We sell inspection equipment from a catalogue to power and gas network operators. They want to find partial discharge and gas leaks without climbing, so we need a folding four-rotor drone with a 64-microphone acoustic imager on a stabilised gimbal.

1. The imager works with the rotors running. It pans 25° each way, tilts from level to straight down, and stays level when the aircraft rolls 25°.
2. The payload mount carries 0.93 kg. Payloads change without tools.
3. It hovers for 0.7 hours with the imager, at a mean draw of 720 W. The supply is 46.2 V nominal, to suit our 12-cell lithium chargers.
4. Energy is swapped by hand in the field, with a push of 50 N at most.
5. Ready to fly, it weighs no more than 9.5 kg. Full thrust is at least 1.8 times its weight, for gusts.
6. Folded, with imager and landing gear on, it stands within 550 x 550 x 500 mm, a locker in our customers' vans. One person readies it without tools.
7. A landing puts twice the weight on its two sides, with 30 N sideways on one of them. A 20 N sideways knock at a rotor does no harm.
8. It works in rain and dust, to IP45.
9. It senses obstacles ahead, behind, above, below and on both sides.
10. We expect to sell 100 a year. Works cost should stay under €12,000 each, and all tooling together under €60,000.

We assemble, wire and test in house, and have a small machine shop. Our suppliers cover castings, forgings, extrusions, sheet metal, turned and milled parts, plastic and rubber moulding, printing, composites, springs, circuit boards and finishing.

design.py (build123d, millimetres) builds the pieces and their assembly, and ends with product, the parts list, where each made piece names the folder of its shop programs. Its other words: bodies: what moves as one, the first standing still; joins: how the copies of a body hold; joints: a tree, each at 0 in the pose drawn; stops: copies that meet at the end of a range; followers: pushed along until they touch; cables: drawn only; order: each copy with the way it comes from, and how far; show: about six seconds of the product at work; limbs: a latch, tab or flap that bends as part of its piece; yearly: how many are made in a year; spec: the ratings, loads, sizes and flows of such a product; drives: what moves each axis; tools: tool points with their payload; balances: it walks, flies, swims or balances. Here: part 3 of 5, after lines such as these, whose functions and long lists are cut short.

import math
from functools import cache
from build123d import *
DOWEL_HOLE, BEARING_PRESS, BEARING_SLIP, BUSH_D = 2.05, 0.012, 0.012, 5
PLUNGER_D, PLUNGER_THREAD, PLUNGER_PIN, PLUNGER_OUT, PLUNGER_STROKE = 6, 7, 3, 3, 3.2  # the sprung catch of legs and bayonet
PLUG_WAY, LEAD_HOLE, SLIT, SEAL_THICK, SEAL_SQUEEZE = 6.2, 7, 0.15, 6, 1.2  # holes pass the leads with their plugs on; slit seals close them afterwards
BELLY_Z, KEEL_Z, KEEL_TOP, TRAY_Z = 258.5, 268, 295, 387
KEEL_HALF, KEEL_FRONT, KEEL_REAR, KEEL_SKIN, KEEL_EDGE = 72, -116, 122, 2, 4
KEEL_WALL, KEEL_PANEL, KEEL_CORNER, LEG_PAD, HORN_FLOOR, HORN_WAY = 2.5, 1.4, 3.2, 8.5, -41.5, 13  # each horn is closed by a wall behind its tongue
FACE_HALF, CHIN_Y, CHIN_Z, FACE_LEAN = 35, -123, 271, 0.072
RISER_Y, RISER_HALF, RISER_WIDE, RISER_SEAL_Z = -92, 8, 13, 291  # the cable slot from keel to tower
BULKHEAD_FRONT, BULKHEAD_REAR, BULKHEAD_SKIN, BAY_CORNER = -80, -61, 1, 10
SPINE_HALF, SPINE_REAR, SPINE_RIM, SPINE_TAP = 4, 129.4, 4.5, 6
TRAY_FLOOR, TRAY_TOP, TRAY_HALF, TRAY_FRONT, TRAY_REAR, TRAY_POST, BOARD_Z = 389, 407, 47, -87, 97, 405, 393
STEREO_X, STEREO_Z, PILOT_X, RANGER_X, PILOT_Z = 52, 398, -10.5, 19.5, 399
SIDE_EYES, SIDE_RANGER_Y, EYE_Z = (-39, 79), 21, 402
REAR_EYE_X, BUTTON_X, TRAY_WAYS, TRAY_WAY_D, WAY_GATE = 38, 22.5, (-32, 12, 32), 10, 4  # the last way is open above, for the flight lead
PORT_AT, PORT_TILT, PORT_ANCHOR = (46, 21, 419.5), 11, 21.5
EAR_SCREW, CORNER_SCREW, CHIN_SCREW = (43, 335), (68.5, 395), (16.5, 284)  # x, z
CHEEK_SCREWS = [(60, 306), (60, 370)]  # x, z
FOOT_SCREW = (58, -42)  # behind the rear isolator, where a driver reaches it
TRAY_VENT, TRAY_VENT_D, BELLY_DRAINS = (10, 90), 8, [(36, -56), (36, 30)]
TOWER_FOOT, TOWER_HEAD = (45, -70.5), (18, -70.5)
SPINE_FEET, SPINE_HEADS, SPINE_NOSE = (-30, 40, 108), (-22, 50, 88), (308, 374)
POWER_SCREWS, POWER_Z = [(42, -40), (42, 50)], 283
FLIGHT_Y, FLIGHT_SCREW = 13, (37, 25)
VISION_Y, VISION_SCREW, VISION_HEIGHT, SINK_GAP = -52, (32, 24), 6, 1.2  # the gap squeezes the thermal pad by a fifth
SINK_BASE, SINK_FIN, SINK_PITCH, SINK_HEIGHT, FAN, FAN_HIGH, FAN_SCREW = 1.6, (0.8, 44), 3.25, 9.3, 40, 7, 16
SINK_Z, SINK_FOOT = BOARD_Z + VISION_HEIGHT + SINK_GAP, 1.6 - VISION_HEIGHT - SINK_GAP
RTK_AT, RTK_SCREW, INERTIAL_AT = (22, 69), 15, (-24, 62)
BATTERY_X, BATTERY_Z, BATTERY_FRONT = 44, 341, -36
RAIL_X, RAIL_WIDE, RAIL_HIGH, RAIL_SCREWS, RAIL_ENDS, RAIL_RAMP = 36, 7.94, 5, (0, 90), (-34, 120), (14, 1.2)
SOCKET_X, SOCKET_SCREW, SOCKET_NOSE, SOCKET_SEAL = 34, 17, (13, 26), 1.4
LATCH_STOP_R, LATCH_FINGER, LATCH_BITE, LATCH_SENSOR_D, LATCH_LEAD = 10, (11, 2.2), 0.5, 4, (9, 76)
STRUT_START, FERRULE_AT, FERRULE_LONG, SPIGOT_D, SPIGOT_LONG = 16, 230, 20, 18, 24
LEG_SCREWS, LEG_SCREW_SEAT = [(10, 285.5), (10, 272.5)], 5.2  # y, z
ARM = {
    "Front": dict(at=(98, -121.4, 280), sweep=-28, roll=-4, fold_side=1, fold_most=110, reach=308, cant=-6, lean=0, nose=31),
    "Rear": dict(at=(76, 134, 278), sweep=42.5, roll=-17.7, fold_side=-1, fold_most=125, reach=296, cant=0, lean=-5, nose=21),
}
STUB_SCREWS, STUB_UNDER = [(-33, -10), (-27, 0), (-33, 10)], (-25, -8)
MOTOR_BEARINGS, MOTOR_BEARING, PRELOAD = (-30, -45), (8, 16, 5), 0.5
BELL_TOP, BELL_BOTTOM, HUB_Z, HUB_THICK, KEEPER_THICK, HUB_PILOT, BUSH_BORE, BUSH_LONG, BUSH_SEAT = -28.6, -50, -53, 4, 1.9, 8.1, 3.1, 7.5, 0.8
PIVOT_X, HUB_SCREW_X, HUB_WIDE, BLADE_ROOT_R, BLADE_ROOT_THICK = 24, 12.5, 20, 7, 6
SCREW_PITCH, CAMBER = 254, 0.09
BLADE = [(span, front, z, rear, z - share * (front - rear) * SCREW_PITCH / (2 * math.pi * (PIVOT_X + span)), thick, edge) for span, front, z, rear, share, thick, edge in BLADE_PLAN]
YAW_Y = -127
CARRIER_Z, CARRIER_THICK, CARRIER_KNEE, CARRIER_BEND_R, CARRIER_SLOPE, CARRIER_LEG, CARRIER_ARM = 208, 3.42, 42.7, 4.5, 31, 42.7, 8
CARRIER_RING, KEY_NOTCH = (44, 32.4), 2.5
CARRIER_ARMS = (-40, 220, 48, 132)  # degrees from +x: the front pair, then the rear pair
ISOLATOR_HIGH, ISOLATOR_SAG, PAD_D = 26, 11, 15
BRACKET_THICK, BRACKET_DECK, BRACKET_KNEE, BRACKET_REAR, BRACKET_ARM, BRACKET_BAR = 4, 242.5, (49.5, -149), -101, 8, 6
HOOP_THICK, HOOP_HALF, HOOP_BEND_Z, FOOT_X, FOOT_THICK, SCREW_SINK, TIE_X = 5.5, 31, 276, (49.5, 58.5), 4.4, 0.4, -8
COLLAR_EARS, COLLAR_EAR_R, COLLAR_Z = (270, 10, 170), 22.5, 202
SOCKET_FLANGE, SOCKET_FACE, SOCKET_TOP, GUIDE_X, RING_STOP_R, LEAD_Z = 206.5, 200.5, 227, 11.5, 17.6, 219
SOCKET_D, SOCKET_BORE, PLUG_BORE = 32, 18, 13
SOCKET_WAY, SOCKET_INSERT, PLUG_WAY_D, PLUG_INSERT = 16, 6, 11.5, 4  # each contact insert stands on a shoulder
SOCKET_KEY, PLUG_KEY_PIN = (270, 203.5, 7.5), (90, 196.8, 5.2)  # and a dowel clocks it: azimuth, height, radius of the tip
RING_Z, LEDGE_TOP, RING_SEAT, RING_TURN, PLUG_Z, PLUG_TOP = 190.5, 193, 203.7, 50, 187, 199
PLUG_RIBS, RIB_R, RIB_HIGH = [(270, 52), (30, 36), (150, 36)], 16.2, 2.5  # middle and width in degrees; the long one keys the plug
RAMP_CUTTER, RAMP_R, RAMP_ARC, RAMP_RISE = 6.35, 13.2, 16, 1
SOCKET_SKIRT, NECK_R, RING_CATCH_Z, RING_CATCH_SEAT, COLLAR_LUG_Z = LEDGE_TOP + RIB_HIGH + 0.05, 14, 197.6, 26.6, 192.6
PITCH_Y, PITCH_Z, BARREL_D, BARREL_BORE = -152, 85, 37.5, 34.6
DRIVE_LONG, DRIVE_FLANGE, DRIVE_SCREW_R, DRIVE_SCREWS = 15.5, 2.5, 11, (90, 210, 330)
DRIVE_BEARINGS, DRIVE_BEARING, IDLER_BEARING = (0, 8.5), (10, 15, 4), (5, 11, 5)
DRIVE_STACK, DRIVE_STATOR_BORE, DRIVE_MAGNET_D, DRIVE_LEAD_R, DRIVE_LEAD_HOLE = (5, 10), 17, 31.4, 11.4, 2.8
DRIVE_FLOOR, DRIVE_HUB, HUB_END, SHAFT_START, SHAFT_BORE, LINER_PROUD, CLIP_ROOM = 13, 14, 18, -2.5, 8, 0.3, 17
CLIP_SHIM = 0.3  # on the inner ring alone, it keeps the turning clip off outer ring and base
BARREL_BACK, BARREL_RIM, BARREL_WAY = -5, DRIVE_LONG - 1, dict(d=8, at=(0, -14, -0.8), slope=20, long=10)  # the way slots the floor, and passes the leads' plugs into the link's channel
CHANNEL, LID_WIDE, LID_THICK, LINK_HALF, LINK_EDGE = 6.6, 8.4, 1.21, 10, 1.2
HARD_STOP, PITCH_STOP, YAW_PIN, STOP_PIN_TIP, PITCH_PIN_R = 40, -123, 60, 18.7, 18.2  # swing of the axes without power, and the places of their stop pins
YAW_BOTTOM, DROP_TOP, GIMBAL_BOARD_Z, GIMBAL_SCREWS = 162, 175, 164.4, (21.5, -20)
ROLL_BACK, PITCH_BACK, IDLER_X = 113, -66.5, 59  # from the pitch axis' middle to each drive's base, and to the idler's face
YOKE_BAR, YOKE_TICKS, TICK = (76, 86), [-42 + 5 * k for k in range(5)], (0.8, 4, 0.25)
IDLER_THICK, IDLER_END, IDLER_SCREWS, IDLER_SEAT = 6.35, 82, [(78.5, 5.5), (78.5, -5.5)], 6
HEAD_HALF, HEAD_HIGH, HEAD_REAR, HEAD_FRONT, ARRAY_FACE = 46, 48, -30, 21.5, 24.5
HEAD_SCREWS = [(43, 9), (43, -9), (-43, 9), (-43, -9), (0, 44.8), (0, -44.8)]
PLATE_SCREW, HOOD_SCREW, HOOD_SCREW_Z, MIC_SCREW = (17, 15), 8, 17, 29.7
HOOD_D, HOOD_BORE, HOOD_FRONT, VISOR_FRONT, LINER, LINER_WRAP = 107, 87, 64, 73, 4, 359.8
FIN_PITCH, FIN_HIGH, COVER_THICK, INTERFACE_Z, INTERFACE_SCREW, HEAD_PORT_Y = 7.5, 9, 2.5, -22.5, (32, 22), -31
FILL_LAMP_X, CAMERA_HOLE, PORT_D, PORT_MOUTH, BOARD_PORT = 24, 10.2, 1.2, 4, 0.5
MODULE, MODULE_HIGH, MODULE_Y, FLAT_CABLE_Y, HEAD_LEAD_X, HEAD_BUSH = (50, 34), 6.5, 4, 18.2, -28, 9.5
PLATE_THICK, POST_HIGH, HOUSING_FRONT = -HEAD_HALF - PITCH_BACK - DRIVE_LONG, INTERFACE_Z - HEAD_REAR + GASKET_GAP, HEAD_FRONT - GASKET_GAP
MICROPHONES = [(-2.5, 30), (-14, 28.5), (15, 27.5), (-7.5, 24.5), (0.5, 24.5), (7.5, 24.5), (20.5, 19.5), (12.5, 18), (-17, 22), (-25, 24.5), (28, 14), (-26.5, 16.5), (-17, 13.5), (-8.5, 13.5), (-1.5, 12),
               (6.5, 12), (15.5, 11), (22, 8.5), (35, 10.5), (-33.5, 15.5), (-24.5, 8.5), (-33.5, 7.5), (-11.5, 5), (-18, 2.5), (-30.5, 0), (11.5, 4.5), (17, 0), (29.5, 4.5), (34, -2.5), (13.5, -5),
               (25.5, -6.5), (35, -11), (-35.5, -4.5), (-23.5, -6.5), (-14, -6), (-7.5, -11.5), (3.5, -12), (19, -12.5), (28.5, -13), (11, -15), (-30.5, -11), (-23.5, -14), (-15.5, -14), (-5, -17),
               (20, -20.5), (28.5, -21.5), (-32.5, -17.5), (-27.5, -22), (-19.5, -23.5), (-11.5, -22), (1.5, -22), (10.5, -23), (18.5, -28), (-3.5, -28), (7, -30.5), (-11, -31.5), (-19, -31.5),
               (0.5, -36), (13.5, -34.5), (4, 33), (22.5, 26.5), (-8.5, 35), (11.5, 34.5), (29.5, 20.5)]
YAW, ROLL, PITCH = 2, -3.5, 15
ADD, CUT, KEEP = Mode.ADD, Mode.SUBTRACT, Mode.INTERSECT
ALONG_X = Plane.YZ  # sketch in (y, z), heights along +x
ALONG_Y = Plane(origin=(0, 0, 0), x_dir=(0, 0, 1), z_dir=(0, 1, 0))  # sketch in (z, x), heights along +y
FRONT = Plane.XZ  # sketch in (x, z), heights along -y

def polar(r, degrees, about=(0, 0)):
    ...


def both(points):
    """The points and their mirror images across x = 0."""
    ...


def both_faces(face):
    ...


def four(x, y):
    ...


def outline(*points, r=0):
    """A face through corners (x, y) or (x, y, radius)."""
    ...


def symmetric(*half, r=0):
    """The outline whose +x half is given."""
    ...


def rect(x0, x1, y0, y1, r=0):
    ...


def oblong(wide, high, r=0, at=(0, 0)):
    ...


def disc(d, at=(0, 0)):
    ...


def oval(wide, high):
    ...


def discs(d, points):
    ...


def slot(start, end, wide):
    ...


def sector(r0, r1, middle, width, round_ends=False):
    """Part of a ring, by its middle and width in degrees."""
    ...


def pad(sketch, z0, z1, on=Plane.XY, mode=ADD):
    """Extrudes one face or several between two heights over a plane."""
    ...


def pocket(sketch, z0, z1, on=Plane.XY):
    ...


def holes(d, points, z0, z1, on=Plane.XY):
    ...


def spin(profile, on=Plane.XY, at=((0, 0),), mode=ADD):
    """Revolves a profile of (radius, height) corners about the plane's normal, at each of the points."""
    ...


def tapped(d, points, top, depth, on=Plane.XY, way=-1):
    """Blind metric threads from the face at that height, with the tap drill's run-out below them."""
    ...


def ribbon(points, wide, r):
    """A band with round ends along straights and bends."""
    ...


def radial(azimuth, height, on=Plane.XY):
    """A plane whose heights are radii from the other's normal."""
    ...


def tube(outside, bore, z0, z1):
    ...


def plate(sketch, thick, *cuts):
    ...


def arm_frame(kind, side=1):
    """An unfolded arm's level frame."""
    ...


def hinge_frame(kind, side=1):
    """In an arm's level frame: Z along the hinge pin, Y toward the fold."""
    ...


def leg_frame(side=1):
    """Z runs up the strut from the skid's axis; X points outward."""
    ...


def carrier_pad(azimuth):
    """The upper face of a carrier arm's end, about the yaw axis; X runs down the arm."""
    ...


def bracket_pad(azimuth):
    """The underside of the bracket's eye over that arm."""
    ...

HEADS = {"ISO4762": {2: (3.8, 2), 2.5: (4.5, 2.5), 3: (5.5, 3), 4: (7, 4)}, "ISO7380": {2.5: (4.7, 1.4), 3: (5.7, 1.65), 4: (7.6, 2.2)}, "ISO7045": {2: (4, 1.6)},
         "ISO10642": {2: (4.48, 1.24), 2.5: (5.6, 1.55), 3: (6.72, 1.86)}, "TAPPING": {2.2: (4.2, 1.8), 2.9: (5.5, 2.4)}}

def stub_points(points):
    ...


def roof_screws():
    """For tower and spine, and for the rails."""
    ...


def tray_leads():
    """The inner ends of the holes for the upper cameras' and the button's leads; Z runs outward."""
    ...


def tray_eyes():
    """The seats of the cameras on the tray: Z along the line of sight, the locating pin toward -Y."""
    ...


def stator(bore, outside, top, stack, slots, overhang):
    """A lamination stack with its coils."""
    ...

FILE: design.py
@cache
def make_hub_plate():
    with BuildPart() as hub:
        pad(slot((-PIVOT_X, 0), (PIVOT_X, 0), HUB_WIDE), 0, HUB_THICK)
        pocket([disc(HUB_PILOT), *discs(3.2, both([(HUB_SCREW_X, 0)])), *discs(3, both([(PIVOT_X, 0)]))], 0, HUB_THICK)
        holes(5.1, both([(PIVOT_X, 0)]), 0, BUSH_SEAT)  # the bushes stand in these
    return hub.part


@cache
def make_hub_keeper():
    return plate(slot((-PIVOT_X, 0), (PIVOT_X, 0), HUB_WIDE), KEEPER_THICK, slot((-HUB_SCREW_X, 0), (HUB_SCREW_X, 0), 9), *discs(3.2, both([(PIVOT_X, 0)])))


@cache
def make_pivot_bush():
    return tube(5, BUSH_BORE, 0, BUSH_LONG + BUSH_SEAT)


def camber_of(front, rear, thick, edge):
    return CAMBER * (front - rear) * (1 - edge / thick)


def blade_section(span, front, front_z, rear, rear_z, thick, edge):
    """A cambered section, with a narrow land at each edge for the mould's parting."""
    camber = camber_of(front, rear, thick, edge)
    middle = lambda lift: (span, 0.55 * front + 0.45 * rear, 0.55 * front_z + 0.45 * rear_z + camber + lift)
    corners = [(span, y, z + way * edge / 2) for way in (1, -1) for y, z in ((front, front_z), (rear, rear_z))]
    return Wire([Edge.make_spline([corners[0], middle(thick / 2), corners[1]], parameters=[0, 0.45, 1]), Edge.make_line(corners[1], corners[3]),
                 Edge.make_spline([corners[3], middle(-thick / 2), corners[2]], parameters=[0, 0.55, 1]), Edge.make_line(corners[2], corners[0])])


@cache
def make_ccw_blade():
    """X runs along the span from the pivot. 533 across the pair."""
    with BuildPart() as blade:
        add(Solid.make_loft([blade_section(*row) for row in BLADE], True))
        pad(outline((-BLADE_ROOT_R, -BLADE_ROOT_R, 5.8), (BLADE[0][0], -BLADE_ROOT_R), (BLADE[0][0], BLADE_ROOT_R), (-BLADE_ROOT_R, BLADE_ROOT_R, 5.8)), -BLADE_ROOT_THICK / 2, BLADE_ROOT_THICK / 2)
        holes(5.2, [(0, 0)], -3, 3)
    return blade.part


@cache
def make_cw_blade():
    with BuildPart() as blade:
        add(mirror(make_ccw_blade(), Plane.XZ, mode=Mode.PRIVATE))
    return blade.part


# ---------------------------------------------------------------- Payload mount


def bracket_roof(height):
    """All that lies under the bracket's deck and the planes of its four eyes, at that height over their undersides."""
    with BuildPart(mode=Mode.PRIVATE) as roof:
        pad(oblong(200, 220, 0, (0, YAW_Y)), 150, BRACKET_DECK - BRACKET_THICK / 2 + height)
        for azimuth in CARRIER_ARMS:
            pocket(oblong(400, 400), height, 150, Plane(bracket_pad(azimuth)))
    return roof.part


def bracket_plan():
    """Deck, arms and eyes, seen from above."""
    (x, y), half, rear = BRACKET_KNEE, BRACKET_BAR / 2, BRACKET_REAR
    with BuildSketch(mode=Mode.PRIVATE) as plan:
        add(symmetric((x + half, y - half), (x + half, y + 12), (x - 2, rear - 7), (35, rear + half, 12)))
        add(symmetric((x - half, y + half), (x - half, y + 12), (x - 2 - BRACKET_BAR, rear - 10, 3), (32.5, rear - half, 6)), mode=CUT)
        for azimuth, start in zip(CARRIER_ARMS, both([(x, y), (x - 5.5, rear - 8)])):
            eye = tuple((bracket_pad(azimuth) * Pos(0, 0, BRACKET_THICK)).position)[:2]
            add([slot(start, eye, BRACKET_ARM), Pos(*eye) * Rot(0, 0, azimuth + 90) * oval(PAD_D, PAD_D * math.cos(math.radians(CARRIER_SLOPE)))])
    return plan.sketch.faces()[0]


def hoop_side(back):
    """Seen from the side: all behind the hoop's front face, or behind its back face."""
    y = CHIN_Y - HOOP_THICK + back
    return outline((-100, 230), (-100, 300), (y, 300), (y, HOOP_BEND_Z, 8), (y - 29, 230))


def hoop_opening():
    """Seen from the front."""
    knee = BRACKET_KNEE[0] - 10.5
    return symmetric((knee, 230), (knee, 251, 8), (HOOP_HALF - HOOP_THICK, CHIN_SCREW[1] - HOOP_THICK, 14 - HOOP_THICK))


def under_hoop():
    with BuildPart(mode=Mode.PRIVATE) as part:
        pad(symmetric((BRACKET_KNEE[0] + 3, BRACKET_DECK - 3), (HOOP_HALF, CHIN_SCREW[1], 14)), -CHIN_Y, 170, FRONT)
        pad(hoop_side(0), -60, 60, ALONG_X, KEEP)
    return part.part


def strut_side(lift):
    """The side view of a rear strut and its foot: from the foot's end to the strut's root, along the underside or, lifted, the top."""
    return [(-30, BELLY_Z - FOOT_THICK + lift), (-66.5 - 0.6 * lift, BELLY_Z - FOOT_THICK + lift, 3 + lift), (-85 - 1.2 * lift, 221)]


def sunk(d, top, depth, points, on):
    """Holes for countersunk screws, whose heads lie a little under the face."""
    r, mouth = d / 2 + 0.15, HEADS["ISO10642"][d][0] / 2 + SCREW_SINK
    spin([(0, top), (mouth, top), (r, top - mouth + r), (r, top - depth), (0, top - depth)], on, points, CUT)


@cache
def bracket_casting():
    """Aluminium skeleton from the chin and the belly to the four isolators. Its edges stand upright, so that the wax pattern draws"""
    plan, knee, (inner, outer) = bracket_plan(), BRACKET_KNEE[1], FOOT_X
    with BuildPart() as webs:  # in the knees
        pad(plan, 230, 270)
        pad(outline((knee - 10, 230), (knee - 10, 270), (knee + 1, 270), (knee + 22, 230)), -60, 60, ALONG_X, KEEP)
        add(under_hoop(), mode=KEEP)
    with BuildPart() as hoop:
        add(under_hoop())
        pocket(hoop_side(HOOP_THICK), -60, 60, ALONG_X)
        add(webs.part)
        pocket(hoop_opening(), 100, 170, FRONT)
    with BuildPart() as struts:
        pad(outline(*strut_side(0), *reversed(strut_side(FOOT_THICK))), -70, 70, ALONG_X)
        foot = outline((inner - 2.5, -92), (outer - 4.5, -92), (outer, -72), (FOOT_SCREW[0] + 5, FOOT_SCREW[1] + 5, 4.5), (FOOT_SCREW[0] - 4.5, FOOT_SCREW[1] + 5, 4.5), (inner, -72))
        pad(both_faces(foot), 200, 270, mode=KEEP)
    with BuildPart() as casting:
        pad(plan, 200, 260)
        add(bracket_roof(BRACKET_THICK), mode=KEEP)
        add([hoop.part, struts.part])
        add(bracket_roof(0), mode=CUT)
        pad(discs(9.5, both([CHIN_SCREW])), -CHIN_Y, HOOP_THICK - CHIN_Y, FRONT)
    return casting.part


@cache
def make_bracket():
    with BuildPart() as bracket:
        add(bracket_casting())
        sunk(3, HOOP_THICK - CHIN_Y, HOOP_THICK, both([CHIN_SCREW]), FRONT)
        holes(3.3, both([FOOT_SCREW]), BELLY_Z - FOOT_THICK, BELLY_Z)
        for azimuth in CARRIER_ARMS:
            sunk(3, BRACKET_THICK, BRACKET_THICK, [(0, 0)], Plane(bracket_pad(azimuth)))
    return bracket.part


@cache
def make_cable_tie():
    """Z runs along the bar that it goes round."""
    with BuildPart() as tie:
        pad([oblong(BRACKET_BAR + 1.8, BRACKET_THICK + 1.8, 0.9), oblong(3.6, 3, 0.5, (1, -BRACKET_THICK / 2 - 1.5))], -1.25, 1.25)
        pocket(oblong(BRACKET_BAR, BRACKET_THICK), -2, 2)
    return tie.part


@cache
def make_isolator():
    """Two clamps and four loops of 1.8 mm stranded rope, as it hangs under load. Z = 0 is the top of the upper clamp."""
    low = 5 - ISOLATOR_HIGH
    with BuildPart() as isolator:
        pad(oblong(12, 13), -5, 0)
        pad(oblong(12, 13, 0, (ISOLATOR_SAG, 0)), -ISOLATOR_HIGH, low)
        for x, side in four(3.2, 1):
            start, end = Vector(x, side * 5.5, -2.5), Vector(ISOLATOR_SAG + x, side * 5.5, low - 2.5)
            loop = Edge.make_spline([start, (start + end) / 2 + Vector(2.6 * x, side * 10, 0), end], [(0.15 * x, side, 0), (-0.15 * x, -side, 0)])
            add(Solid.sweep(Face(Wire.make_circle(0.9, Plane(start, z_dir=loop % 0))), loop))
        holes(3, [(0, 0)], -5, 0)
        holes(3, [(ISOLATOR_SAG, 0)], -ISOLATOR_HIGH, low)
    return isolator.part


@cache
def make_carrier():
    """A ring with four arms, each bent down to an isolator."""
    ears = [polar(COLLAR_EAR_R, azimuth) for azimuth in COLLAR_EARS]
    with BuildPart() as carrier:
        pad([disc(CARRIER_RING[0]), *discs(8, ears)], CARRIER_Z, CARRIER_Z + CARRIER_THICK)
        for azimuth in CARRIER_ARMS:
            turn, end = Rot(0, 0, azimuth), Plane(carrier_pad(azimuth))
            pad(rect(18, CARRIER_KNEE, -CARRIER_ARM / 2, CARRIER_ARM / 2), CARRIER_Z, CARRIER_Z + CARRIER_THICK, Plane(turn))
            pad(sector(CARRIER_BEND_R, CARRIER_BEND_R + CARRIER_THICK, 90 - CARRIER_SLOPE / 2, CARRIER_SLOPE), -CARRIER_ARM / 2, CARRIER_ARM / 2, Plane(turn * Pos(CARRIER_KNEE, 0, CARRIER_Z - CARRIER_BEND_R) * FRONT.location))
            pad([rect(-CARRIER_LEG, 0, -CARRIER_ARM / 2, CARRIER_ARM / 2), disc(PAD_D)], -CARRIER_THICK, 0, end)
            holes(3.4, [(0, 0)], -CARRIER_THICK, 0, end)
        pocket([disc(CARRIER_RING[1]), slot((0, 14), (0, RING_STOP_R), KEY_NOTCH)], CARRIER_Z, CARRIER_Z + CARRIER_THICK)  # the notch keys the socket
        holes(2.4, ears, CARRIER_Z, CARRIER_Z + CARRIER_THICK)
    return carrier.part


@cache
def make_payload_socket():
    """Its skirt centres the plug, and shuts the ribs in against the ring's ledges."""
    r, bore, way, seat, skirt = SOCKET_D / 2, SOCKET_BORE / 2, SOCKET_WAY / 2, SOCKET_FACE + SOCKET_INSERT, NECK_R + 0.03
    with BuildPart() as socket:
        spin([(bore, SOCKET_FACE), (skirt, SOCKET_FACE), (skirt, SOCKET_SKIRT + 0.3), (skirt + 0.3, SOCKET_SKIRT), (r, SOCKET_SKIRT), (r, SOCKET_FLANGE), (20, SOCKET_FLANGE), (20, CARRIER_Z), (r, CARRIER_Z),
              (r, SOCKET_TOP - 1), (r - 1, SOCKET_TOP), (0, SOCKET_TOP), (0, SOCKET_TOP - 3), (way, SOCKET_TOP - 3), (way, seat), (bore, seat)])
        holes(DOWEL_HOLE, [(0, 0)], 0, r, radial(*SOCKET_KEY[:2]))
        holes(DOWEL_HOLE, both([(GUIDE_X, 0)]), SOCKET_FACE, SOCKET_FACE + 5)  # guide pins
        holes(DOWEL_HOLE, [(0, RING_STOP_R)], SOCKET_FLANGE, CARRIER_Z)
        holes(BUSH_D, [(LEAD_Z, 0)], 0, 17, ALONG_Y)
    return socket.part


@cache
def make_collar():
    """Clamps the socket under the carrier, and carries the lock ring and its catch."""
    ears, lug = [polar(COLLAR_EAR_R, azimuth) for azimuth in COLLAR_EARS], rect(-5.5, 5.5, 15, RING_CATCH_SEAT)
    with BuildPart() as collar:
        pad([disc(43.5), lug, rect(-26.5, -15, -1, 9, 1.5), *discs(5.6, ears)], COLLAR_Z, CARRIER_Z)
        fillet([e for e in collar.edges().filter_by(Axis.Z) if math.hypot(e.center().X, e.center().Y) < 22 and abs(e.center().Y) > 0.01], 2.5)
        pad(lug, COLLAR_LUG_Z, COLLAR_Z)
        spin([(0, COLLAR_LUG_Z), (18.1, COLLAR_LUG_Z), (18.1, RING_SEAT), (19.1, RING_SEAT), (19.1, SOCKET_FLANGE), (20.05, SOCKET_FLANGE), (20.05, CARRIER_Z), (0, CARRIER_Z)], mode=CUT)
        holes(2, ears, COLLAR_Z, CARRIER_Z)
        holes(PLUNGER_D, [(0, 0)], 0, RING_CATCH_SEAT, radial(90, RING_CATCH_Z))
    return collar.part


def ring_ramps():
    """The cutter's place at the foot and at the head of each ledge's ramp."""
    feet = [middle - RING_TURN + width / 2 for middle, width in PLUG_RIBS]
    return [(polar(RAMP_R, foot), polar(RAMP_R, foot + RAMP_ARC)) for foot in feet]


@cache
def make_lock_ring():
    """Drawn locked: its three ledges have drawn the plug's ribs up their ramps, and the catch stands in its hole."""
    top = SOCKET_FLANGE - 0.1
    with BuildPart() as ring:
        spin([(14.2, RING_Z), (17.6, RING_Z), (18, RING_Z + 0.4), (18, 195), (17.6, 195), (17.6, 195.8), (18, 195.8), (18, 199.4), (17.6, 199.4), (17.6, 200.2), (18, 200.2), (18, RING_SEAT), (19, RING_SEAT), (19, top), (16.5, top),
              (16.5, LEDGE_TOP), (14.2, LEDGE_TOP)])
        pocket([sector(14, 16.5, middle - RING_TURN, width + 8, True) for middle, width in PLUG_RIBS], RING_Z, LEDGE_TOP)
        for foot, head in ring_ramps():
            run = Vector(*head) - Vector(*foot)
            add(Solid.extrude(Pos(*foot, LEDGE_TOP - RAMP_RISE) * disc(RAMP_CUTTER), run + Vector(0, 0, RAMP_RISE)), mode=CUT)
            pocket(outline((0, -RAMP_RISE), (run.length, 0), (0, 0)), 0.1 - RAMP_CUTTER / 2, RAMP_CUTTER / 2 - 0.1, Plane((*foot, LEDGE_TOP), x_dir=run, z_dir=run.cross(Vector(0, 0, 1))))
            holes(RAMP_CUTTER, [foot], LEDGE_TOP - RAMP_RISE, LEDGE_TOP)
        holes(PLUNGER_PIN + 0.1, [(0, 0)], 15, 19, radial(90, RING_CATCH_Z))
        pocket(sector(RING_STOP_R - 2, RING_STOP_R + 2, 90 - RING_TURN / 2, RING_TURN + 2 * math.degrees(math.asin(1 / RING_STOP_R))), RING_SEAT, top)
    return ring.part


@cache
def make_plug():
    screws, bore, room = [polar(DRIVE_SCREW_R, -azimuth) for azimuth in DRIVE_SCREWS], PLUG_BORE / 2, PLUG_Z + 4.5
    way, seat = PLUG_WAY_D / 2, PLUG_TOP - PLUG_INSERT
    with BuildPart() as plug:
        spin([(CLIP_ROOM / 2, PLUG_Z), (17.5, PLUG_Z), (17.5, RING_Z - 0.5), (NECK_R, RING_Z - 0.5), (NECK_R, PLUG_TOP - 0.5), (NECK_R - 0.5, PLUG_TOP), (bore, PLUG_TOP), (bore, seat), (way, seat), (way, room),
              (CLIP_ROOM / 2, room)])
        holes(DOWEL_HOLE, [(0, 0)], 0, NECK_R, radial(*PLUG_KEY_PIN[:2]))
        pad([sector(13, RIB_R, middle, width) for middle, width in PLUG_RIBS], LEDGE_TOP, LEDGE_TOP + RIB_HIGH)
        holes(2.1, both([(GUIDE_X, 0)]), PLUG_TOP - 4, PLUG_TOP)
        holes(2.2, screws, PLUG_Z, PLUG_TOP)
        holes(4.2, screws, PLUG_Z + 6, PLUG_TOP)
        holes(DOWEL_HOLE, [(0, 0)], STOP_PIN_TIP - 6, 18, radial(YAW_PIN, PLUG_Z + 1.5))
        pocket(slot((0, 4), (0, DRIVE_LEAD_R), 3.5), PLUG_Z, PLUG_Z + 2.5)  # way for the yaw drive's lead
    return plug.part


@cache
def make_cushion():
    return plate(disc(27.4), 2, disc(17), *discs(2.2, both([(GUIDE_X, 0)])))


def keyway(key):
    azimuth, _, tip = key
    return Rot(0, 0, azimuth) * rect(tip - 0.2, tip + 3, -DOWEL_HOLE / 2, DOWEL_HOLE / 2)


@cache
def make_socket_contacts():
    with BuildPart() as contacts:
        pad(disc(SOCKET_BORE - 0.06), 0, SOCKET_INSERT)
        pad(oblong(10, 4, 1), -1.5, 0)
        pocket(keyway(SOCKET_KEY), SOCKET_KEY[1] - SOCKET_FACE - 1.5, SOCKET_INSERT)
    return contacts.part


@cache
def make_plug_contacts():
    with BuildPart() as contacts:
        pad(disc(PLUG_BORE - 0.06), 0, PLUG_INSERT)
        pocket(keyway(PLUG_KEY_PIN), 0, PLUG_KEY_PIN[1] - PLUG_TOP + PLUG_INSERT + 1.3)
    return contacts.part


# ---------------------------------------------------------------- Gimbal


def drive_screws():
    return [polar(DRIVE_SCREW_R, azimuth) for azimuth in DRIVE_SCREWS]


@cache
def make_drive_base():
    """The rear bearing is pressed in; the front one slides, on its preload spring"""
    (_, outside, wide), front = DRIVE_BEARING, DRIVE_BEARINGS[1]
    seat, slip, way, neck, end = (outside - BEARING_PRESS) / 2, (outside + BEARING_SLIP) / 2, outside / 2 - 0.75, DRIVE_STATOR_BORE / 2 - 0.02, front + wide
    with BuildPart() as base:
        spin([(seat + 0.3, 0), (16.7, 0), (17, 0.3), (17, DRIVE_FLANGE), (9.1, DRIVE_FLANGE), (9.1, DRIVE_STACK[0]), (neck, DRIVE_STACK[0]), (neck, end - 0.3), (neck - 0.3, end), (slip + 0.3, end), (slip, end - 0.3),
              (slip, front - PRELOAD), (way, front - PRELOAD), (way, wide), (seat, wide), (seat, 0.3)])
        holes(2, drive_screws(), 0, DRIVE_FLANGE)
        holes(DRIVE_LEAD_HOLE, [(0, -DRIVE_LEAD_R)], 0, DRIVE_FLANGE)
    return base.part


@cache
def make_drive_stator():
    return stator(DRIVE_STATOR_BORE, 27, DRIVE_STACK[1], DRIVE_STACK[1] - DRIVE_STACK[0], 12, 0.8)


@cache
def make_drive_magnets():
    return tube(DRIVE_MAGNET_D, 27.6, DRIVE_STACK[0], DRIVE_STACK[1] + 0.5)


@cache
def make_drive_cup():
    """Its hub holds the shaft against the head's overhang, and pilots the piece that it turns"""
    seat, floor, hub, bore = DRIVE_MAGNET_D / 2 + 0.03, DRIVE_FLOOR, DRIVE_HUB / 2 - 0.03, DRIVE_BEARING[0] / 2
    with BuildPart() as cup:
        spin([(seat, 4), (16.8, 4), (16.8, DRIVE_LONG - 0.4), (16.4, DRIVE_LONG), (hub, DRIVE_LONG), (hub, HUB_END - 0.4), (hub - 0.4, HUB_END), (bore, HUB_END), (bore, floor), (seat - 1, floor),
              (seat - 1, DRIVE_STACK[1] + 0.5), (seat, DRIVE_STACK[1] + 0.5)])
        holes(2, drive_screws(), floor, DRIVE_LONG)
    return cup.part


@cache
def make_drive_shaft():
    """Its bore passes the leads with their plugs on"""
    r, inner, floor = DRIVE_BEARING[0] / 2, DRIVE_BEARINGS[1] + DRIVE_BEARING[2], DRIVE_FLOOR
    groove = [(r, -CLIP_SHIM - 1.1), (r - 0.2, -CLIP_SHIM - 1.1), (r - 0.2, -CLIP_SHIM), (r, -CLIP_SHIM)]
    with BuildPart() as shaft:
        spin([(SHAFT_BORE / 2, SHAFT_START), (r - 0.3, SHAFT_START), (r, SHAFT_START + 0.3), *groove, (r, inner), (r + 0.9, inner), (r + 0.9, floor), (r + 0.012, floor), (r + 0.012, HUB_END - 0.3),
              (r - 0.288, HUB_END), (SHAFT_BORE / 2, HUB_END)])
    return shaft.part


@cache
def make_angle_board():
    return plate(disc(33), 0.8, disc(18.5), disc(2.6, (0, -DRIVE_LEAD_R)))


def barrel(on):
    """A housing round a drive's base, with a recess behind it for the screws and the cable."""
    pad(disc(BARREL_D), BARREL_BACK, BARREL_RIM, on)


def barrel_way(on):
    return Plane(on.location * Pos(*BARREL_WAY["at"]) * Rot(90 - BARREL_WAY["slope"], 0, 0))


def barrel_room(on):
    spin([(0, -6), (17.6, -6), (17.6, -4.6), (16.4, -4.6), (16.4, -2), (CLIP_ROOM / 2, -2), (CLIP_ROOM / 2, 0), (BARREL_BORE / 2, 0), (BARREL_BORE / 2, DRIVE_LONG), (0, DRIVE_LONG)], on, mode=CUT)
    holes(2.3, drive_screws(), -3, 0, on)
    r, end = BARREL_WAY["d"] / 2, BARREL_WAY["long"]
    spin([(0, -8), (r, -8), (r, end), (0, end + 0.6 * r)], barrel_way(on), mode=CUT)


def pin_arc(r):
    """The degrees that half a stop pin takes up at that radius."""
    return math.degrees(math.asin(1 / r))


def stop_posts(middle):
    """Two posts on a barrel's rim, between which a radial pin swings."""
    return [sector(17.8, BARREL_D / 2, middle + way * (HARD_STOP + pin_arc(17.8) + 10), 20) for way in (1, -1)]


YAW_DRIVE = Pos(0, 0, PLUG_Z) * Rot(180, 0, 0)  # about the yaw axis
ROLL_DRIVE = Pos(0, ROLL_BACK) * Rot(90, 0, 180)  # about the middle of the pitch axis
PITCH_DRIVE = Plane((PITCH_BACK, 0, 0), x_dir=(0, 0, 1), z_dir=(1, 0, 0)).location
HEAD_CENTRE = Pos(0, PITCH_Y - YAW_Y, PITCH_Z)
DROP_BACK = PITCH_Y - YAW_Y + ROLL_BACK - BARREL_BACK
DROP_CHANNEL = [(23.5, 168.5), (46, 168.5), (DROP_BACK - 6.65, 138), (DROP_BACK - 6.65, 108)]
YOKE_CHANNEL = [(-1, 81), (-49.5, 81), (-60, 74.5), (-60, 36), (-61.5, 23.5)]


def yaw_floor_plan(inset):
    """The yaw housing seen from below, with its port box in front and the root of the arm behind."""
    return [disc(BARREL_D - 2 * inset), rect(inset - 10, 10 - inset, inset - 31, 26 - inset, 2)]

@cache
def make_drop_arm():
    """From the yaw housing back and down to the roll barrel; a bonded lid closes its cable channel to a box."""
    roll, floor, back, (rear, front) = Plane(HEAD_CENTRE * ROLL_DRIVE), PLUG_Z - DRIVE_LONG, DROP_BACK, GIMBAL_SCREWS
    with BuildPart() as arm:
        pad(outline((14, YAW_BOTTOM), (44, YAW_BOTTOM, 10), (back - 13, 134, 8), (back - 13, PITCH_Z + 10), (back - 0.3, PITCH_Z + 10), (back - 0.3, 142, 12), (48, DROP_TOP, 16), (14, DROP_TOP)), -LINK_HALF, LINK_HALF, ALONG_X)
        chamfer([e for e in arm.edges() if abs(abs(e.center().X) - LINK_HALF) < 0.01 and e.center().Y > 15 and e.center().Z > PITCH_Z + 11], LINK_EDGE)
        pad(disc(BARREL_D), YAW_BOTTOM, PLUG_Z - 0.5)
        pad(rect(-LINK_HALF, LINK_HALF, -31, 0, 2), YAW_BOTTOM, DROP_TOP)
        pad(rect(-LINK_HALF, LINK_HALF, 0, 26), YAW_BOTTOM, 173)
        pad(stop_posts(YAW_PIN), PLUG_Z - 0.5, PLUG_Z + 2.7)
        barrel(roll)
        pad(stop_posts(90), BARREL_RIM, DRIVE_LONG + 3.2, roll)
        barrel_room(roll)
        holes(BARREL_BORE, [(0, 0)], floor, PLUG_Z)
        pocket(yaw_floor_plan(1.3), YAW_BOTTOM, floor - 2)
        pad([slot((0, rear), (0, rear + 2.5), 5), disc(5, (0, front))], GIMBAL_BOARD_Z + 1, floor - 2)
        tapped(2, [(0, y) for y in GIMBAL_SCREWS], GIMBAL_BOARD_Z + 1, 5.5, way=1)
        holes(2.3, [(x, -y) for x, y in drive_screws()], floor - 2, floor)
        holes(DRIVE_HUB, [(0, 0)], floor - 2, floor)
        pocket(oblong(9.6, 4, 1.6, (0, GIMBAL_BOARD_Z + 2.7)), 28, 32, FRONT)  # service port
        pocket(ribbon(DROP_CHANNEL, LID_WIDE, 12), LINK_HALF - LID_THICK, LINK_HALF, ALONG_X)
        pocket(ribbon(DROP_CHANNEL, CHANNEL, 12), 3, LINK_HALF, ALONG_X)
        pocket(ribbon([(30, DROP_CHANNEL[0][1]), *DROP_CHANNEL[1:]], CHANNEL, 12), 1.5 - LINK_HALF, 3, ALONG_X)
    return arm.part


@cache
def make_drop_arm_lid():
    return plate(ribbon(DROP_CHANNEL, LID_WIDE - 0.3, 12), LID_THICK)


@cache
def make_dust_cap():
    """Z runs outward from the service port; its flap is the grip."""
    with BuildPart() as cap:
        pad(oblong(9.9, 4.3, 1.7), -1, 0)
        pad(oblong(16, 13, 1.5, (0, 1.7)), 0, 1.2)
        pad(oblong(13, 1.2, 0.4, (0, 7.6)), 1.2, 8)
    return cap.part


@cache
def make_yaw_cap():
    with BuildPart() as cap:
        pad(yaw_floor_plan(1.5), 0, 1.2)
        pad(discs(5, [(0, y) for y in GIMBAL_SCREWS]), 1.2, GIMBAL_BOARD_Z - YAW_BOTTOM)
        holes(2.5, [(0, y) for y in GIMBAL_SCREWS], 0, 3)
    return cap.part


@cache
def make_gimbal_board():
    with BuildPart() as board:
        pad(yaw_floor_plan(1.7), 0, 1)
        holes(2.4, [(0, y) for y in GIMBAL_SCREWS], 0, 1)
    return board.part


@cache
def make_barrel_cap():
    with BuildPart() as cap:
        spin([(0, -5.8), (16.8, -5.8), (17.5, -5.2), (17.5, -4.6), (0, -4.6)])
    return cap.part


def yoke_ticks():
    start = YOKE_BAR[0] + 1.5
    return [((x, start), (x, start + TICK[1] - 1.5 * (k % 2))) for k, x in enumerate(YOKE_TICKS)]


@cache
def make_yoke():
    """About the middle of the pitch axis: roll flange, cross bar and pitch barrel. A bonded lid closes its cable channel from below."""
    (front, rear), roll, pitch = YOKE_BAR, Plane(ROLL_DRIVE), Plane(PITCH_DRIVE)
    face, (outer, inner), end, heel = ROLL_BACK - DRIVE_LONG, (-65, -55), IDLER_X - IDLER_THICK, PITCH_BACK + BARREL_BACK + 0.3
    with BuildPart() as yoke:
        pad(outline((heel, 0), (heel, 20, 2), (outer, 34, 8), (outer, front + 1, 2), (inner + 5, rear, 2), (end - 5, rear, 2), (end, IDLER_END), (end, front - 3), (end - 5, front, 5), (inner + 5, front, 5),
                    (inner, front - 4, 5), (inner, 0)), -LINK_HALF, LINK_HALF)
        spin([(0, -face), (17.5, -face), (17.5, -rear), (15, -front - 1), (0, -front - 1)], FRONT)
        barrel(pitch)
        barrel_room(pitch)
        pocket(sector(17, 20, 180 - (PITCH + PITCH_STOP) / 2, PITCH - PITCH_STOP + 2 * pin_arc(PITCH_PIN_R)), BARREL_RIM - 2.3, DRIVE_LONG, pitch)  # the pitch plate's pin runs here
        holes(2.3, drive_screws(), DRIVE_LONG, DRIVE_LONG + 4, roll)
        holes(4.6, drive_screws(), DRIVE_LONG + 4, 45, roll)
        holes(DRIVE_HUB, [(0, 0)], DRIVE_LONG, ROLL_BACK - rear, roll)
        holes(SHAFT_BORE, [(0, 0)], DRIVE_LONG, ROLL_BACK - YOKE_CHANNEL[0][1], roll)
        holes(DOWEL_HOLE, [(0, 0)], STOP_PIN_TIP - 4, 18, radial(90, DRIVE_LONG + 2, roll))
        tapped(3, IDLER_SCREWS, end, 7.5, ALONG_X)
        pocket([slot(*tick, TICK[0]) for tick in yoke_ticks()], LINK_HALF - TICK[2], LINK_HALF)  # balance scale
        pocket(ribbon(YOKE_CHANNEL, LID_WIDE, 8), -20, LID_THICK - LINK_HALF)
        pocket(ribbon(YOKE_CHANNEL, CHANNEL, 8), -LINK_HALF, LINK_HALF - 1.5)
    return yoke.part


@cache
def make_yoke_lid():
    return plate(ribbon(YOKE_CHANNEL, LID_WIDE - 0.3, 8), LID_THICK)


@cache
def make_idler_arm():
    """Of stainless steel, so that it balances the pitch drive about the roll axis. X runs back from the pitch axis."""
    edge = outline((-LINK_HALF, -LINK_HALF, LINK_HALF), (IDLER_END, -LINK_HALF, 1), (IDLER_END, LINK_HALF, 1), (-LINK_HALF, LINK_HALF, LINK_HALF))
    return plate(edge, IDLER_THICK, disc(IDLER_SEAT), *discs(3.2, IDLER_SCREWS))


@cache
def make_idler_pin():
    """Z = 0 is the idler arm's inner face. The bearing finds its place on the journal, and is bonded there."""
    boss, seat, journal = HEAD_HALF + 1 - IDLER_X + IDLER_THICK, IDLER_SEAT / 2 + 0.015, IDLER_BEARING[0] / 2 - 0.012
    tip = boss - IDLER_BEARING[2] - 1.5
    with BuildPart() as pin:
        spin([(0, IDLER_THICK), (seat - 0.3, IDLER_THICK), (seat, IDLER_THICK - 0.3), (seat, 0), (LINK_HALF, 0), (8, boss), (journal, boss), (journal, tip + 0.4), (journal - 0.4, tip), (0, tip)])
    return pin.part


@cache
def make_pitch_plate():
    """In the pitch drive's frame; joins its cup to the head."""
    thick = PLATE_THICK
    with BuildPart() as part:
        pad(oblong(2 * PLATE_SCREW[0] + 7, 2 * PLATE_SCREW[1] + 8, 3.5), 0, thick)
        holes(2.7, four(*PLATE_SCREW), 0, thick)
        holes(2.2, drive_screws(), 0, thick)
        holes(4.3, drive_screws(), thick - 2, thick)
        holes(DRIVE_HUB, [(0, 0)], 0, thick)
        holes(DOWEL_HOLE, [(-PITCH_PIN_R, 0)], 0, thick)  # stop pin
    return part.part


# ---------------------------------------------------------------- Imager head


def head_plan(inset=0.0):
    side, top, corner = HEAD_HALF - inset, HEAD_HIGH - inset, 0.41 * inset
    return symmetric((22 - corner, -top, 30 - inset), (side, corner - 23, 5), (side, 23 - corner, 5), (22 - corner, top, 30 - inset))


def head_room():
    """The inside of the housing: thick at the sides, top and bottom, where the screws go."""
    return symmetric((13, -42, 5), (19, -45.5, 5), (40.3, -25, 5), (40.3, 25, 5), (19, 45.5, 5), (13, 42, 5))


@cache
def make_head_housing():
    with BuildPart() as housing:
        pad(head_plan(), HEAD_REAR, HOUSING_FRONT)
        pocket(head_room(), HEAD_REAR, HOUSING_FRONT)
        tapped(2.5, HEAD_SCREWS, HOUSING_FRONT, 6)
        tapped(2.5, HEAD_SCREWS, HEAD_REAR, 6, way=1)
        holes(2.5, four(*PLATE_SCREW), -HEAD_HALF, -40, ALONG_X)
        holes(HEAD_BUSH, [(0, 0)], -HEAD_HALF, -40, ALONG_X)
        holes(IDLER_BEARING[1] - BEARING_PRESS, [(0, 0)], HEAD_HALF - IDLER_BEARING[2], HEAD_HALF, ALONG_X)
        holes(9.6, [(0, 0)], 40, HEAD_HALF, ALONG_X)
        holes(2, [(HOOD_SCREW_Z, x) for x in (HOOD_SCREW, -HOOD_SCREW)], -HEAD_HIGH, -41, ALONG_Y)
    return housing.part


@cache
def make_array_plate():
    with BuildPart() as array:
        pad(head_plan(), HEAD_FRONT, ARRAY_FACE)
        spin([(0, HEAD_FRONT), (PORT_D / 2, HEAD_FRONT), (PORT_D / 2, ARRAY_FACE - (PORT_MOUTH - PORT_D) / 2), (PORT_MOUTH / 2, ARRAY_FACE), (0, ARRAY_FACE)], at=MICROPHONES, mode=CUT)
        spin([(0, HEAD_FRONT), (1.35, HEAD_FRONT), (1.35, ARRAY_FACE - 1.45), (2.8, ARRAY_FACE), (0, ARRAY_FACE)], at=HEAD_SCREWS, mode=CUT)
        holes(CAMERA_HOLE, [(0, 0)], HEAD_FRONT, ARRAY_FACE)
        holes(5.2, both([(FILL_LAMP_X, 0)]), HEAD_FRONT, ARRAY_FACE)
        holes(2, four(MIC_SCREW, MIC_SCREW), HEAD_FRONT, ARRAY_FACE)
    return array.part


def array_layer(thick, play, screw, ports=()):
    """Membrane, gasket and microphone board share an outline; play is round the camera's lens and the lamps."""
    edge = symmetric((16, -41.5), (24, -39.5), (39.8, -24.5), (39.8, 24.5), (24, 39.5), (16, 41.5), r=3)
    return plate(edge, thick, disc(10 + play), *discs(5 + play, both([(FILL_LAMP_X, 0)])), *discs(screw, four(MIC_SCREW, MIC_SCREW)), *ports)


@cache
def make_membrane():
    return array_layer(0.2, 0.4, 4.2)


@cache
def make_port_gasket():
    """Closed-cell foam with adhesive on both faces; it grips lens and lamps."""
    return array_layer(1.5, -0.6, 4.2, discs(1.6, MICROPHONES))


@cache
def make_microphone_board():
    """It lies face back: each microphone listens through a hole in the board."""
    return array_layer(1.6, 0.4, 2.2, discs(BOARD_PORT, [(-x, y) for x, y in MICROPHONES]))


@cache
def make_head_camera():
    with BuildPart() as camera:
        pad(oblong(14, 14, 1), -7, 0)
        spin([(0, 0), (5, 0), (5, 6.8), (2.6, 6.8), (2, 6), (0, 6.4)])
    return camera.part


@cache
def make_fill_lamp():
    with BuildPart() as lamp:
        spin([(0, -1), (3.2, -1), (3.2, 0), (2.5, 0), (2.5, 7, 2), (0, 7)])
    return lamp.part


@cache
def make_cover_gasket():
    return plate(head_plan(), 0.5, head_room(), *discs(2.7, HEAD_SCREWS))


@cache
def make_rear_cover():
    """Z = 0 is its joint face; the fins cool the processor."""
    posts, reach = four(*INTERFACE_SCREW), POST_HIGH
    with BuildPart() as cover:
        pad([oblong(2, 110, 0, ((k + 0.5) * FIN_PITCH, 0)) for k in range(-5, 5)], -COVER_THICK - FIN_HIGH, -COVER_THICK)
        pocket(rect(-25, 25, -60, HEAD_PORT_Y + 11), -20, 0)
        pad(head_plan(), -20, 0, mode=KEEP)
        pad(head_plan(), -COVER_THICK, 0)
        pad(discs(6, posts), 0, reach)
        tapped(2.5, posts, reach, 6)
        holes(2.7, HEAD_SCREWS, -COVER_THICK, 0)
        pocket([oblong(30, 12, 3, (0, HEAD_PORT_Y)), disc(2.5, (PORT_ANCHOR, HEAD_PORT_Y))], -COVER_THICK, 0)  # USB-C port
    return cover.part


@cache
def make_interface_board():
    return plate(symmetric((18, -38), (36.5, -25), (36.5, 27), r=2), 1.6, *discs(2.7, four(*INTERFACE_SCREW)))


@cache
def make_processor_module():
    return plate(oblong(*MODULE, 1), MODULE_HIGH)


@cache
def make_thermal_pad():
    return plate(oblong(40, 30, 1), 1.5)


@cache
def make_hood():
    rim, bore = HOOD_D / 2, HOOD_BORE / 2
    with BuildPart() as hood:
        spin([(0, 13.5), (51.4, 13.5), (52.6, 24, 30), (rim, 42, 60), (rim, VISOR_FRONT), (rim - 3.5, VISOR_FRONT), (rim - 3.5, HOOD_FRONT), (bore + 0.6, HOOD_FRONT), (bore, HOOD_FRONT - 0.6), (bore, ARRAY_FACE), (0, ARRAY_FACE)])
        pocket(outline((-60, HOOD_FRONT), (-6, HOOD_FRONT, 3), (-2, VISOR_FRONT + 1), (-60, VISOR_FRONT + 1)), -60, 60, ALONG_X)
        pocket(head_plan(-0.2), 13, ARRAY_FACE)
        pocket(rect(-60, 60, -23, 23), 13, 19.5)
        spin([(bore + 1.4, ARRAY_FACE), (47.5, ARRAY_FACE), (50.8, 30), (rim - 1.6, 42), (rim - 1.6, HOOD_FRONT - 2), (bore + 1.4, HOOD_FRONT - 2)], mode=CUT)  # double wall against rotor noise
        under = Plane((0, 0, HOOD_SCREW_Z), x_dir=(1, 0, 0), z_dir=(0, -1, 0))
        holes(2.3, both([(HOOD_SCREW, 0)]), 45, 55, under)
        holes(4.6, both([(HOOD_SCREW, 0)]), HEAD_HIGH + 1.5, 55, under)
    return hood.part


@cache
def make_liner():
    """A foam strip, rolled into the hood."""
    with BuildPart() as liner:
        pad(sector(HOOD_BORE / 2 - LINER, HOOD_BORE / 2, 270 - LINER_WRAP / 2, LINER_WRAP), ARRAY_FACE, HOOD_FRONT - 3)
    return liner.part


# ---------------------------------------------------------------- Where each copy sits, what it is joined to, and the order in which it goes in

# Machine screws go in with medium threadlocker, which also seals those that pass through the head's walls. Bearing seats on shafts are k5, drawn at their
# nominal size. "glue" is epoxy on tubes, cameras, lids, mesh, magnets and stators, silicone on boards, lenses and the pods' seams, and peelable film on the barrel caps
# Each cover is plugged up while it is held beside the body: its leads have a loop for that.

PLACES, BODIES, JOINS, JOINTS, STOPS, DRIVES, CABLES = {}, {"frame": []}, [], [], [], [], []
ORDER, LIMBS, FOLLOWERS = [], [], []
UP, DOWN, AHEAD, BEHIND = (0, 0, 1), (0, 0, -1), (0, -1, 0), (0, 1, 0)
FLIP, FACING_FRONT, FACING_REAR = Rot(180, 0, 0), Rot(90, 0, 0), Rot(-90, 0, 0)
SIDES = {-1: "left", 1: "right"}


def spot(at, *point):
    return [round(v, 3) for v in (at * Pos(*point)).position]


def heading(at, *way):
    return [round(v, 6) for v in (at * Pos(*way)).position - at.position]


def place(piece, at, body):
    PLACES.setdefault(piece, []).append(at)
    name = f"{piece}-{len(PLACES[piece])}"
    BODIES.setdefault(body, []).append(name)
    return name


def put(steps, piece, at=Pos(), body="frame", way=UP, travel=40, **joins):
    """One step: a copy, or a list of copies, comes in from a direction in its own frame. Keywords name its joins."""
    places = at if isinstance(at, list) else [at]
    names = [place(piece, p, body) for p in places]
    steps.append({"put": names, "from": heading(places[0], *way), "travel": travel})
    JOINS.extend([name, other, how] for how, other in joins.items() for name in names)
    return names if isinstance(at, list) else names[0]


def form(steps, piece, at, body, how, **joins):
    """A copy that is poured or tied where it sits."""
    name = place(piece, at, body)
    steps.append({"put": [name], "in_place": how})
    JOINS.extend([name, other, join] for join, other in joins.items())


def screws(steps, size, frame, points, z, body="frame", flip=False, travel=30):
    """Screws whose heads bear at that height of a frame."""
    return put(steps, f"Screw {size}", [frame * Pos(x, y, z) * (FLIP if flip else Pos()) for x, y in points], body, travel=travel)


def bearing(steps, size, at, fixed, moving, way, seat=None):
    """Without a seat to be pressed into, its outer ring slides."""
    outer, inner = place(f"Bearing {size} outer ring", at, fixed), place(f"Bearing {size} inner ring", at, moving)
    steps.append({"put": [outer, inner], "from": heading(at, *way), "travel": 25})
    JOINS.extend([[outer, seat, "press"]] if seat else [])
    return inner


def fit(steps, name, group, way, travel):
    """A group that was built aside goes in."""
    steps += [{"group": name, "steps": group}, {"put": [f"@{name}"], "from": list(way), "travel": travel}]


def joint(name, on, at, kind="hinge", **more):
    JOINTS.append({"name": name, "type": kind, "on": on, "moves": name, "at": spot(at, 0, 0, 0), "axis": heading(at, 0, 0, 1), **more})


def plunger(name, at):
    """A sprung pin, which is pulled by its knob."""
    body, pin = place("Plunger body", at, "frame"), place("Plunger pin", at, name)
    joint(name, "frame", at, "slide", range=[0, PLUNGER_STROKE], holds_by=[pin, body])
    STOPS.extend({"joint": name, "at": end, "between": [pin, body]} for end in (0, PLUNGER_STROKE))
    return {"put": [body, pin], "from": heading(at, *UP), "travel": 16}, pin


def finger(name, of, at, against, box, root, axis, swing):
    """A catch that springs as part of its piece."""
    LIMBS.append({"name": name, "of": of, "box": box, "at": spot(at, *root), "axis": heading(at, *axis), "range": [0, swing]})
    FOLLOWERS.append({"joint": name, "between": [name, against], "toward": -1})


def upright(hinge):
    """A hinge's frame, turned about the arm so that Z points up."""
    return hinge if heading(hinge, *UP)[2] > 0 else hinge * FLIP


def rail_frame(x, z, up):
    return Plane((x - up * RAIL_WIDE / 2, 0, z), x_dir=(0, 1, 0), z_dir=(up, 0, 0)).location


def sideways(side, x, y, z):
    """A frame on the body's side, with Z outward and X along the body."""
    return Plane((side * x, y, z), x_dir=(0, 1, 0), z_dir=(side, 0, 0)).location


def fit_frame():
    """Keel, tower, spine, rails, stubs and the power board."""
    roof, stubs = KEEL_TOP - KEEL_SKIN, {}
    keel = put(ORDER, "Keel")
    put(ORDER, "Small grommet", Pos(*LATCH_LEAD, roof), travel=10)
    put(ORDER, "Riser seal", Pos(0, 0, RISER_SEAL_Z), travel=15, press=keel)
    tower = []
    wall = put(tower, "Bulkhead")
    spine = put(tower, "Spine", way=BEHIND)
    put(tower, "Latch sensor", Pos(0, SPINE_REAR - 12, BATTERY_Z - LATCH_STOP_R) * FACING_REAR, travel=20, glue=spine)
    screws(tower, "M3x6", FACING_FRONT, [(0, z) for z in SPINE_NOSE], 2 - BULKHEAD_REAR)
    for side in SIDES:
        mouth = battery_frame(side) * Pos(SOCKET_X - BATTERY_X, 0)
        socket = put(tower, "Battery socket", mouth * Pos(0, 0, BULKHEAD_REAR - BATTERY_FRONT), glue=wall)
        put(tower, "Socket gasket", mouth * Pos(0, 0, -SOCKET_SEAL), travel=15, glue=socket)
    screws(tower, "M2.5x8", FACING_FRONT, both([(SOCKET_X, BATTERY_Z + way * SOCKET_SCREW) for way in (1, -1)]), 2 - BULKHEAD_REAR)
    fit(ORDER, "tower", tower, UP, 40)
    screws(ORDER, "M3x6", Pos(), roof_screws()[0], roof, flip=True, travel=40)
    put(ORDER, "Rail", [rail_frame(side * RAIL_X, KEEL_TOP, 1) for side in SIDES], way=(1, 0, 0), travel=170)
    screws(ORDER, "2.2x6.5", Pos(), roof_screws()[1], roof, flip=True, travel=40)
    put(ORDER, "Right cheek", way=AHEAD, travel=70)
    put(ORDER, "Left cheek", way=AHEAD, travel=70)
    screws(ORDER, "2.2x6.5", FACING_FRONT, both(CHEEK_SCREWS), -BULKHEAD_REAR, flip=True)
    for kind in ARM:
        for side, hand in SIDES.items():
            hinge = arm_frame(kind, side) * hinge_frame(kind, side)
            stubs[kind, side] = put(ORDER, f"{kind} {hand} stub", hinge, way=(1, 0, 0), travel=45)
            put(ORDER, "Horn seal", upright(hinge) * Pos(HORN_FLOOR - SEAL_THICK, 0) * ALONG_X.location, "frame", DOWN, 12, press=keel)
    screws(ORDER, "M3x8", Pos(), stub_points(STUB_SCREWS), KEEL_TOP)
    for side in SIDES:
        ORDER.append({"put": [place("Leg socket", leg_frame(side) * Pos(0, 0, FERRULE_AT + FERRULE_LONG), "frame")], "from": [side, 0, 0], "travel": 40})
        flank, points = sideways(side, KEEL_HALF + LEG_SCREW_SEAT, 0, 0), [(y, side * z) for y, z in both(LEG_SCREWS)]
        put(ORDER, "Washer M4", [flank * Pos(*point) for point in points])
        screws(ORDER, "M4x14 cap", flank, points, 0.8, travel=40)
    put(ORDER, "Power board", Pos(0, 0, POWER_Z) * Rot(0, 180, 0))
    screws(ORDER, "M2.5x6", Pos(), both(POWER_SCREWS), POWER_Z - 1.6, flip=True)
    return stubs


def fit_avionics():
    steps = []
    tray = put(steps, "Tray")
    put(steps, "Rail", [rail_frame(side * RAIL_X, TRAY_Z, -1) for side in SIDES], way=(0, 1, 0))
    screws(steps, "2.2x6.5", Pos(), both([(RAIL_X, y) for y in RAIL_SCREWS]), TRAY_FLOOR)
    put(steps, "Grommet", [Pos(x, TRAY_FRONT + 2, PILOT_Z) * FACING_FRONT for x in TRAY_WAYS], travel=15)
    for way in tray_leads():
        put(steps, "Small grommet", way.location, travel=10)
    put(steps, "Tray vent", [Pos(x, y, TRAY_FLOOR) for x, y in both([TRAY_VENT])], glue=tray)
    *eyes, pilot = tray_eyes()
    for eye in eyes:
        put(steps, "Vision camera", eye.location, glue=tray)
    put(steps, "Pilot camera", pilot.location, glue=tray)
    for at in (*[sideways(side, TRAY_HALF, SIDE_RANGER_Y, EYE_Z) for side in SIDES], Pos(0, TRAY_REAR, EYE_Z) * FACING_REAR):
        put(steps, "Rangefinder", at, glue=tray)
    put(steps, "Cover seal", Pos(0, 0, TRAY_Z), way=DOWN, travel=15, glue=tray)
    fit(ORDER, "tray", steps, UP, 40)
    screws(ORDER, "M3x6", Pos(), both([TOWER_HEAD]) + [(0, y) for y in SPINE_HEADS], TRAY_FLOOR)
    put(ORDER, "Flight board", Pos(0, FLIGHT_Y, BOARD_Z))
    screws(ORDER, "M2.5x6", Pos(0, FLIGHT_Y), both([FLIGHT_SCREW]), BOARD_Z + 1.6)
    put(ORDER, "Standoff", [Pos(x, FLIGHT_Y - y, BOARD_Z + 1.6) for x, y in both([FLIGHT_SCREW])])
    module = put(ORDER, "Vision module", Pos(0, VISION_Y, BOARD_Z))
    put(ORDER, "Thermal pad", Pos(0, VISION_Y, BOARD_Z + VISION_HEIGHT), glue=module)
    sink = put(ORDER, "Heat sink", Pos(0, VISION_Y, SINK_Z))
    screws(ORDER, "M2.5x14", Pos(0, VISION_Y), four(*VISION_SCREW), SINK_Z + SINK_BASE)
    put(ORDER, "Duct gasket", Pos(0, VISION_Y, SINK_Z + SINK_BASE), glue=sink)
    put(ORDER, "RTK module", Pos(*RTK_AT, BOARD_Z))
    screws(ORDER, "M2.5x6", Pos(*RTK_AT), [(0, RTK_SCREW), (0, -RTK_SCREW)], BOARD_Z + 1.6)
    soft = put(ORDER, "Inertial pad", Pos(*INERTIAL_AT, TRAY_FLOOR), glue=tray)
    put(ORDER, "Inertial unit", Pos(*INERTIAL_AT, TRAY_FLOOR + 4), glue=soft)
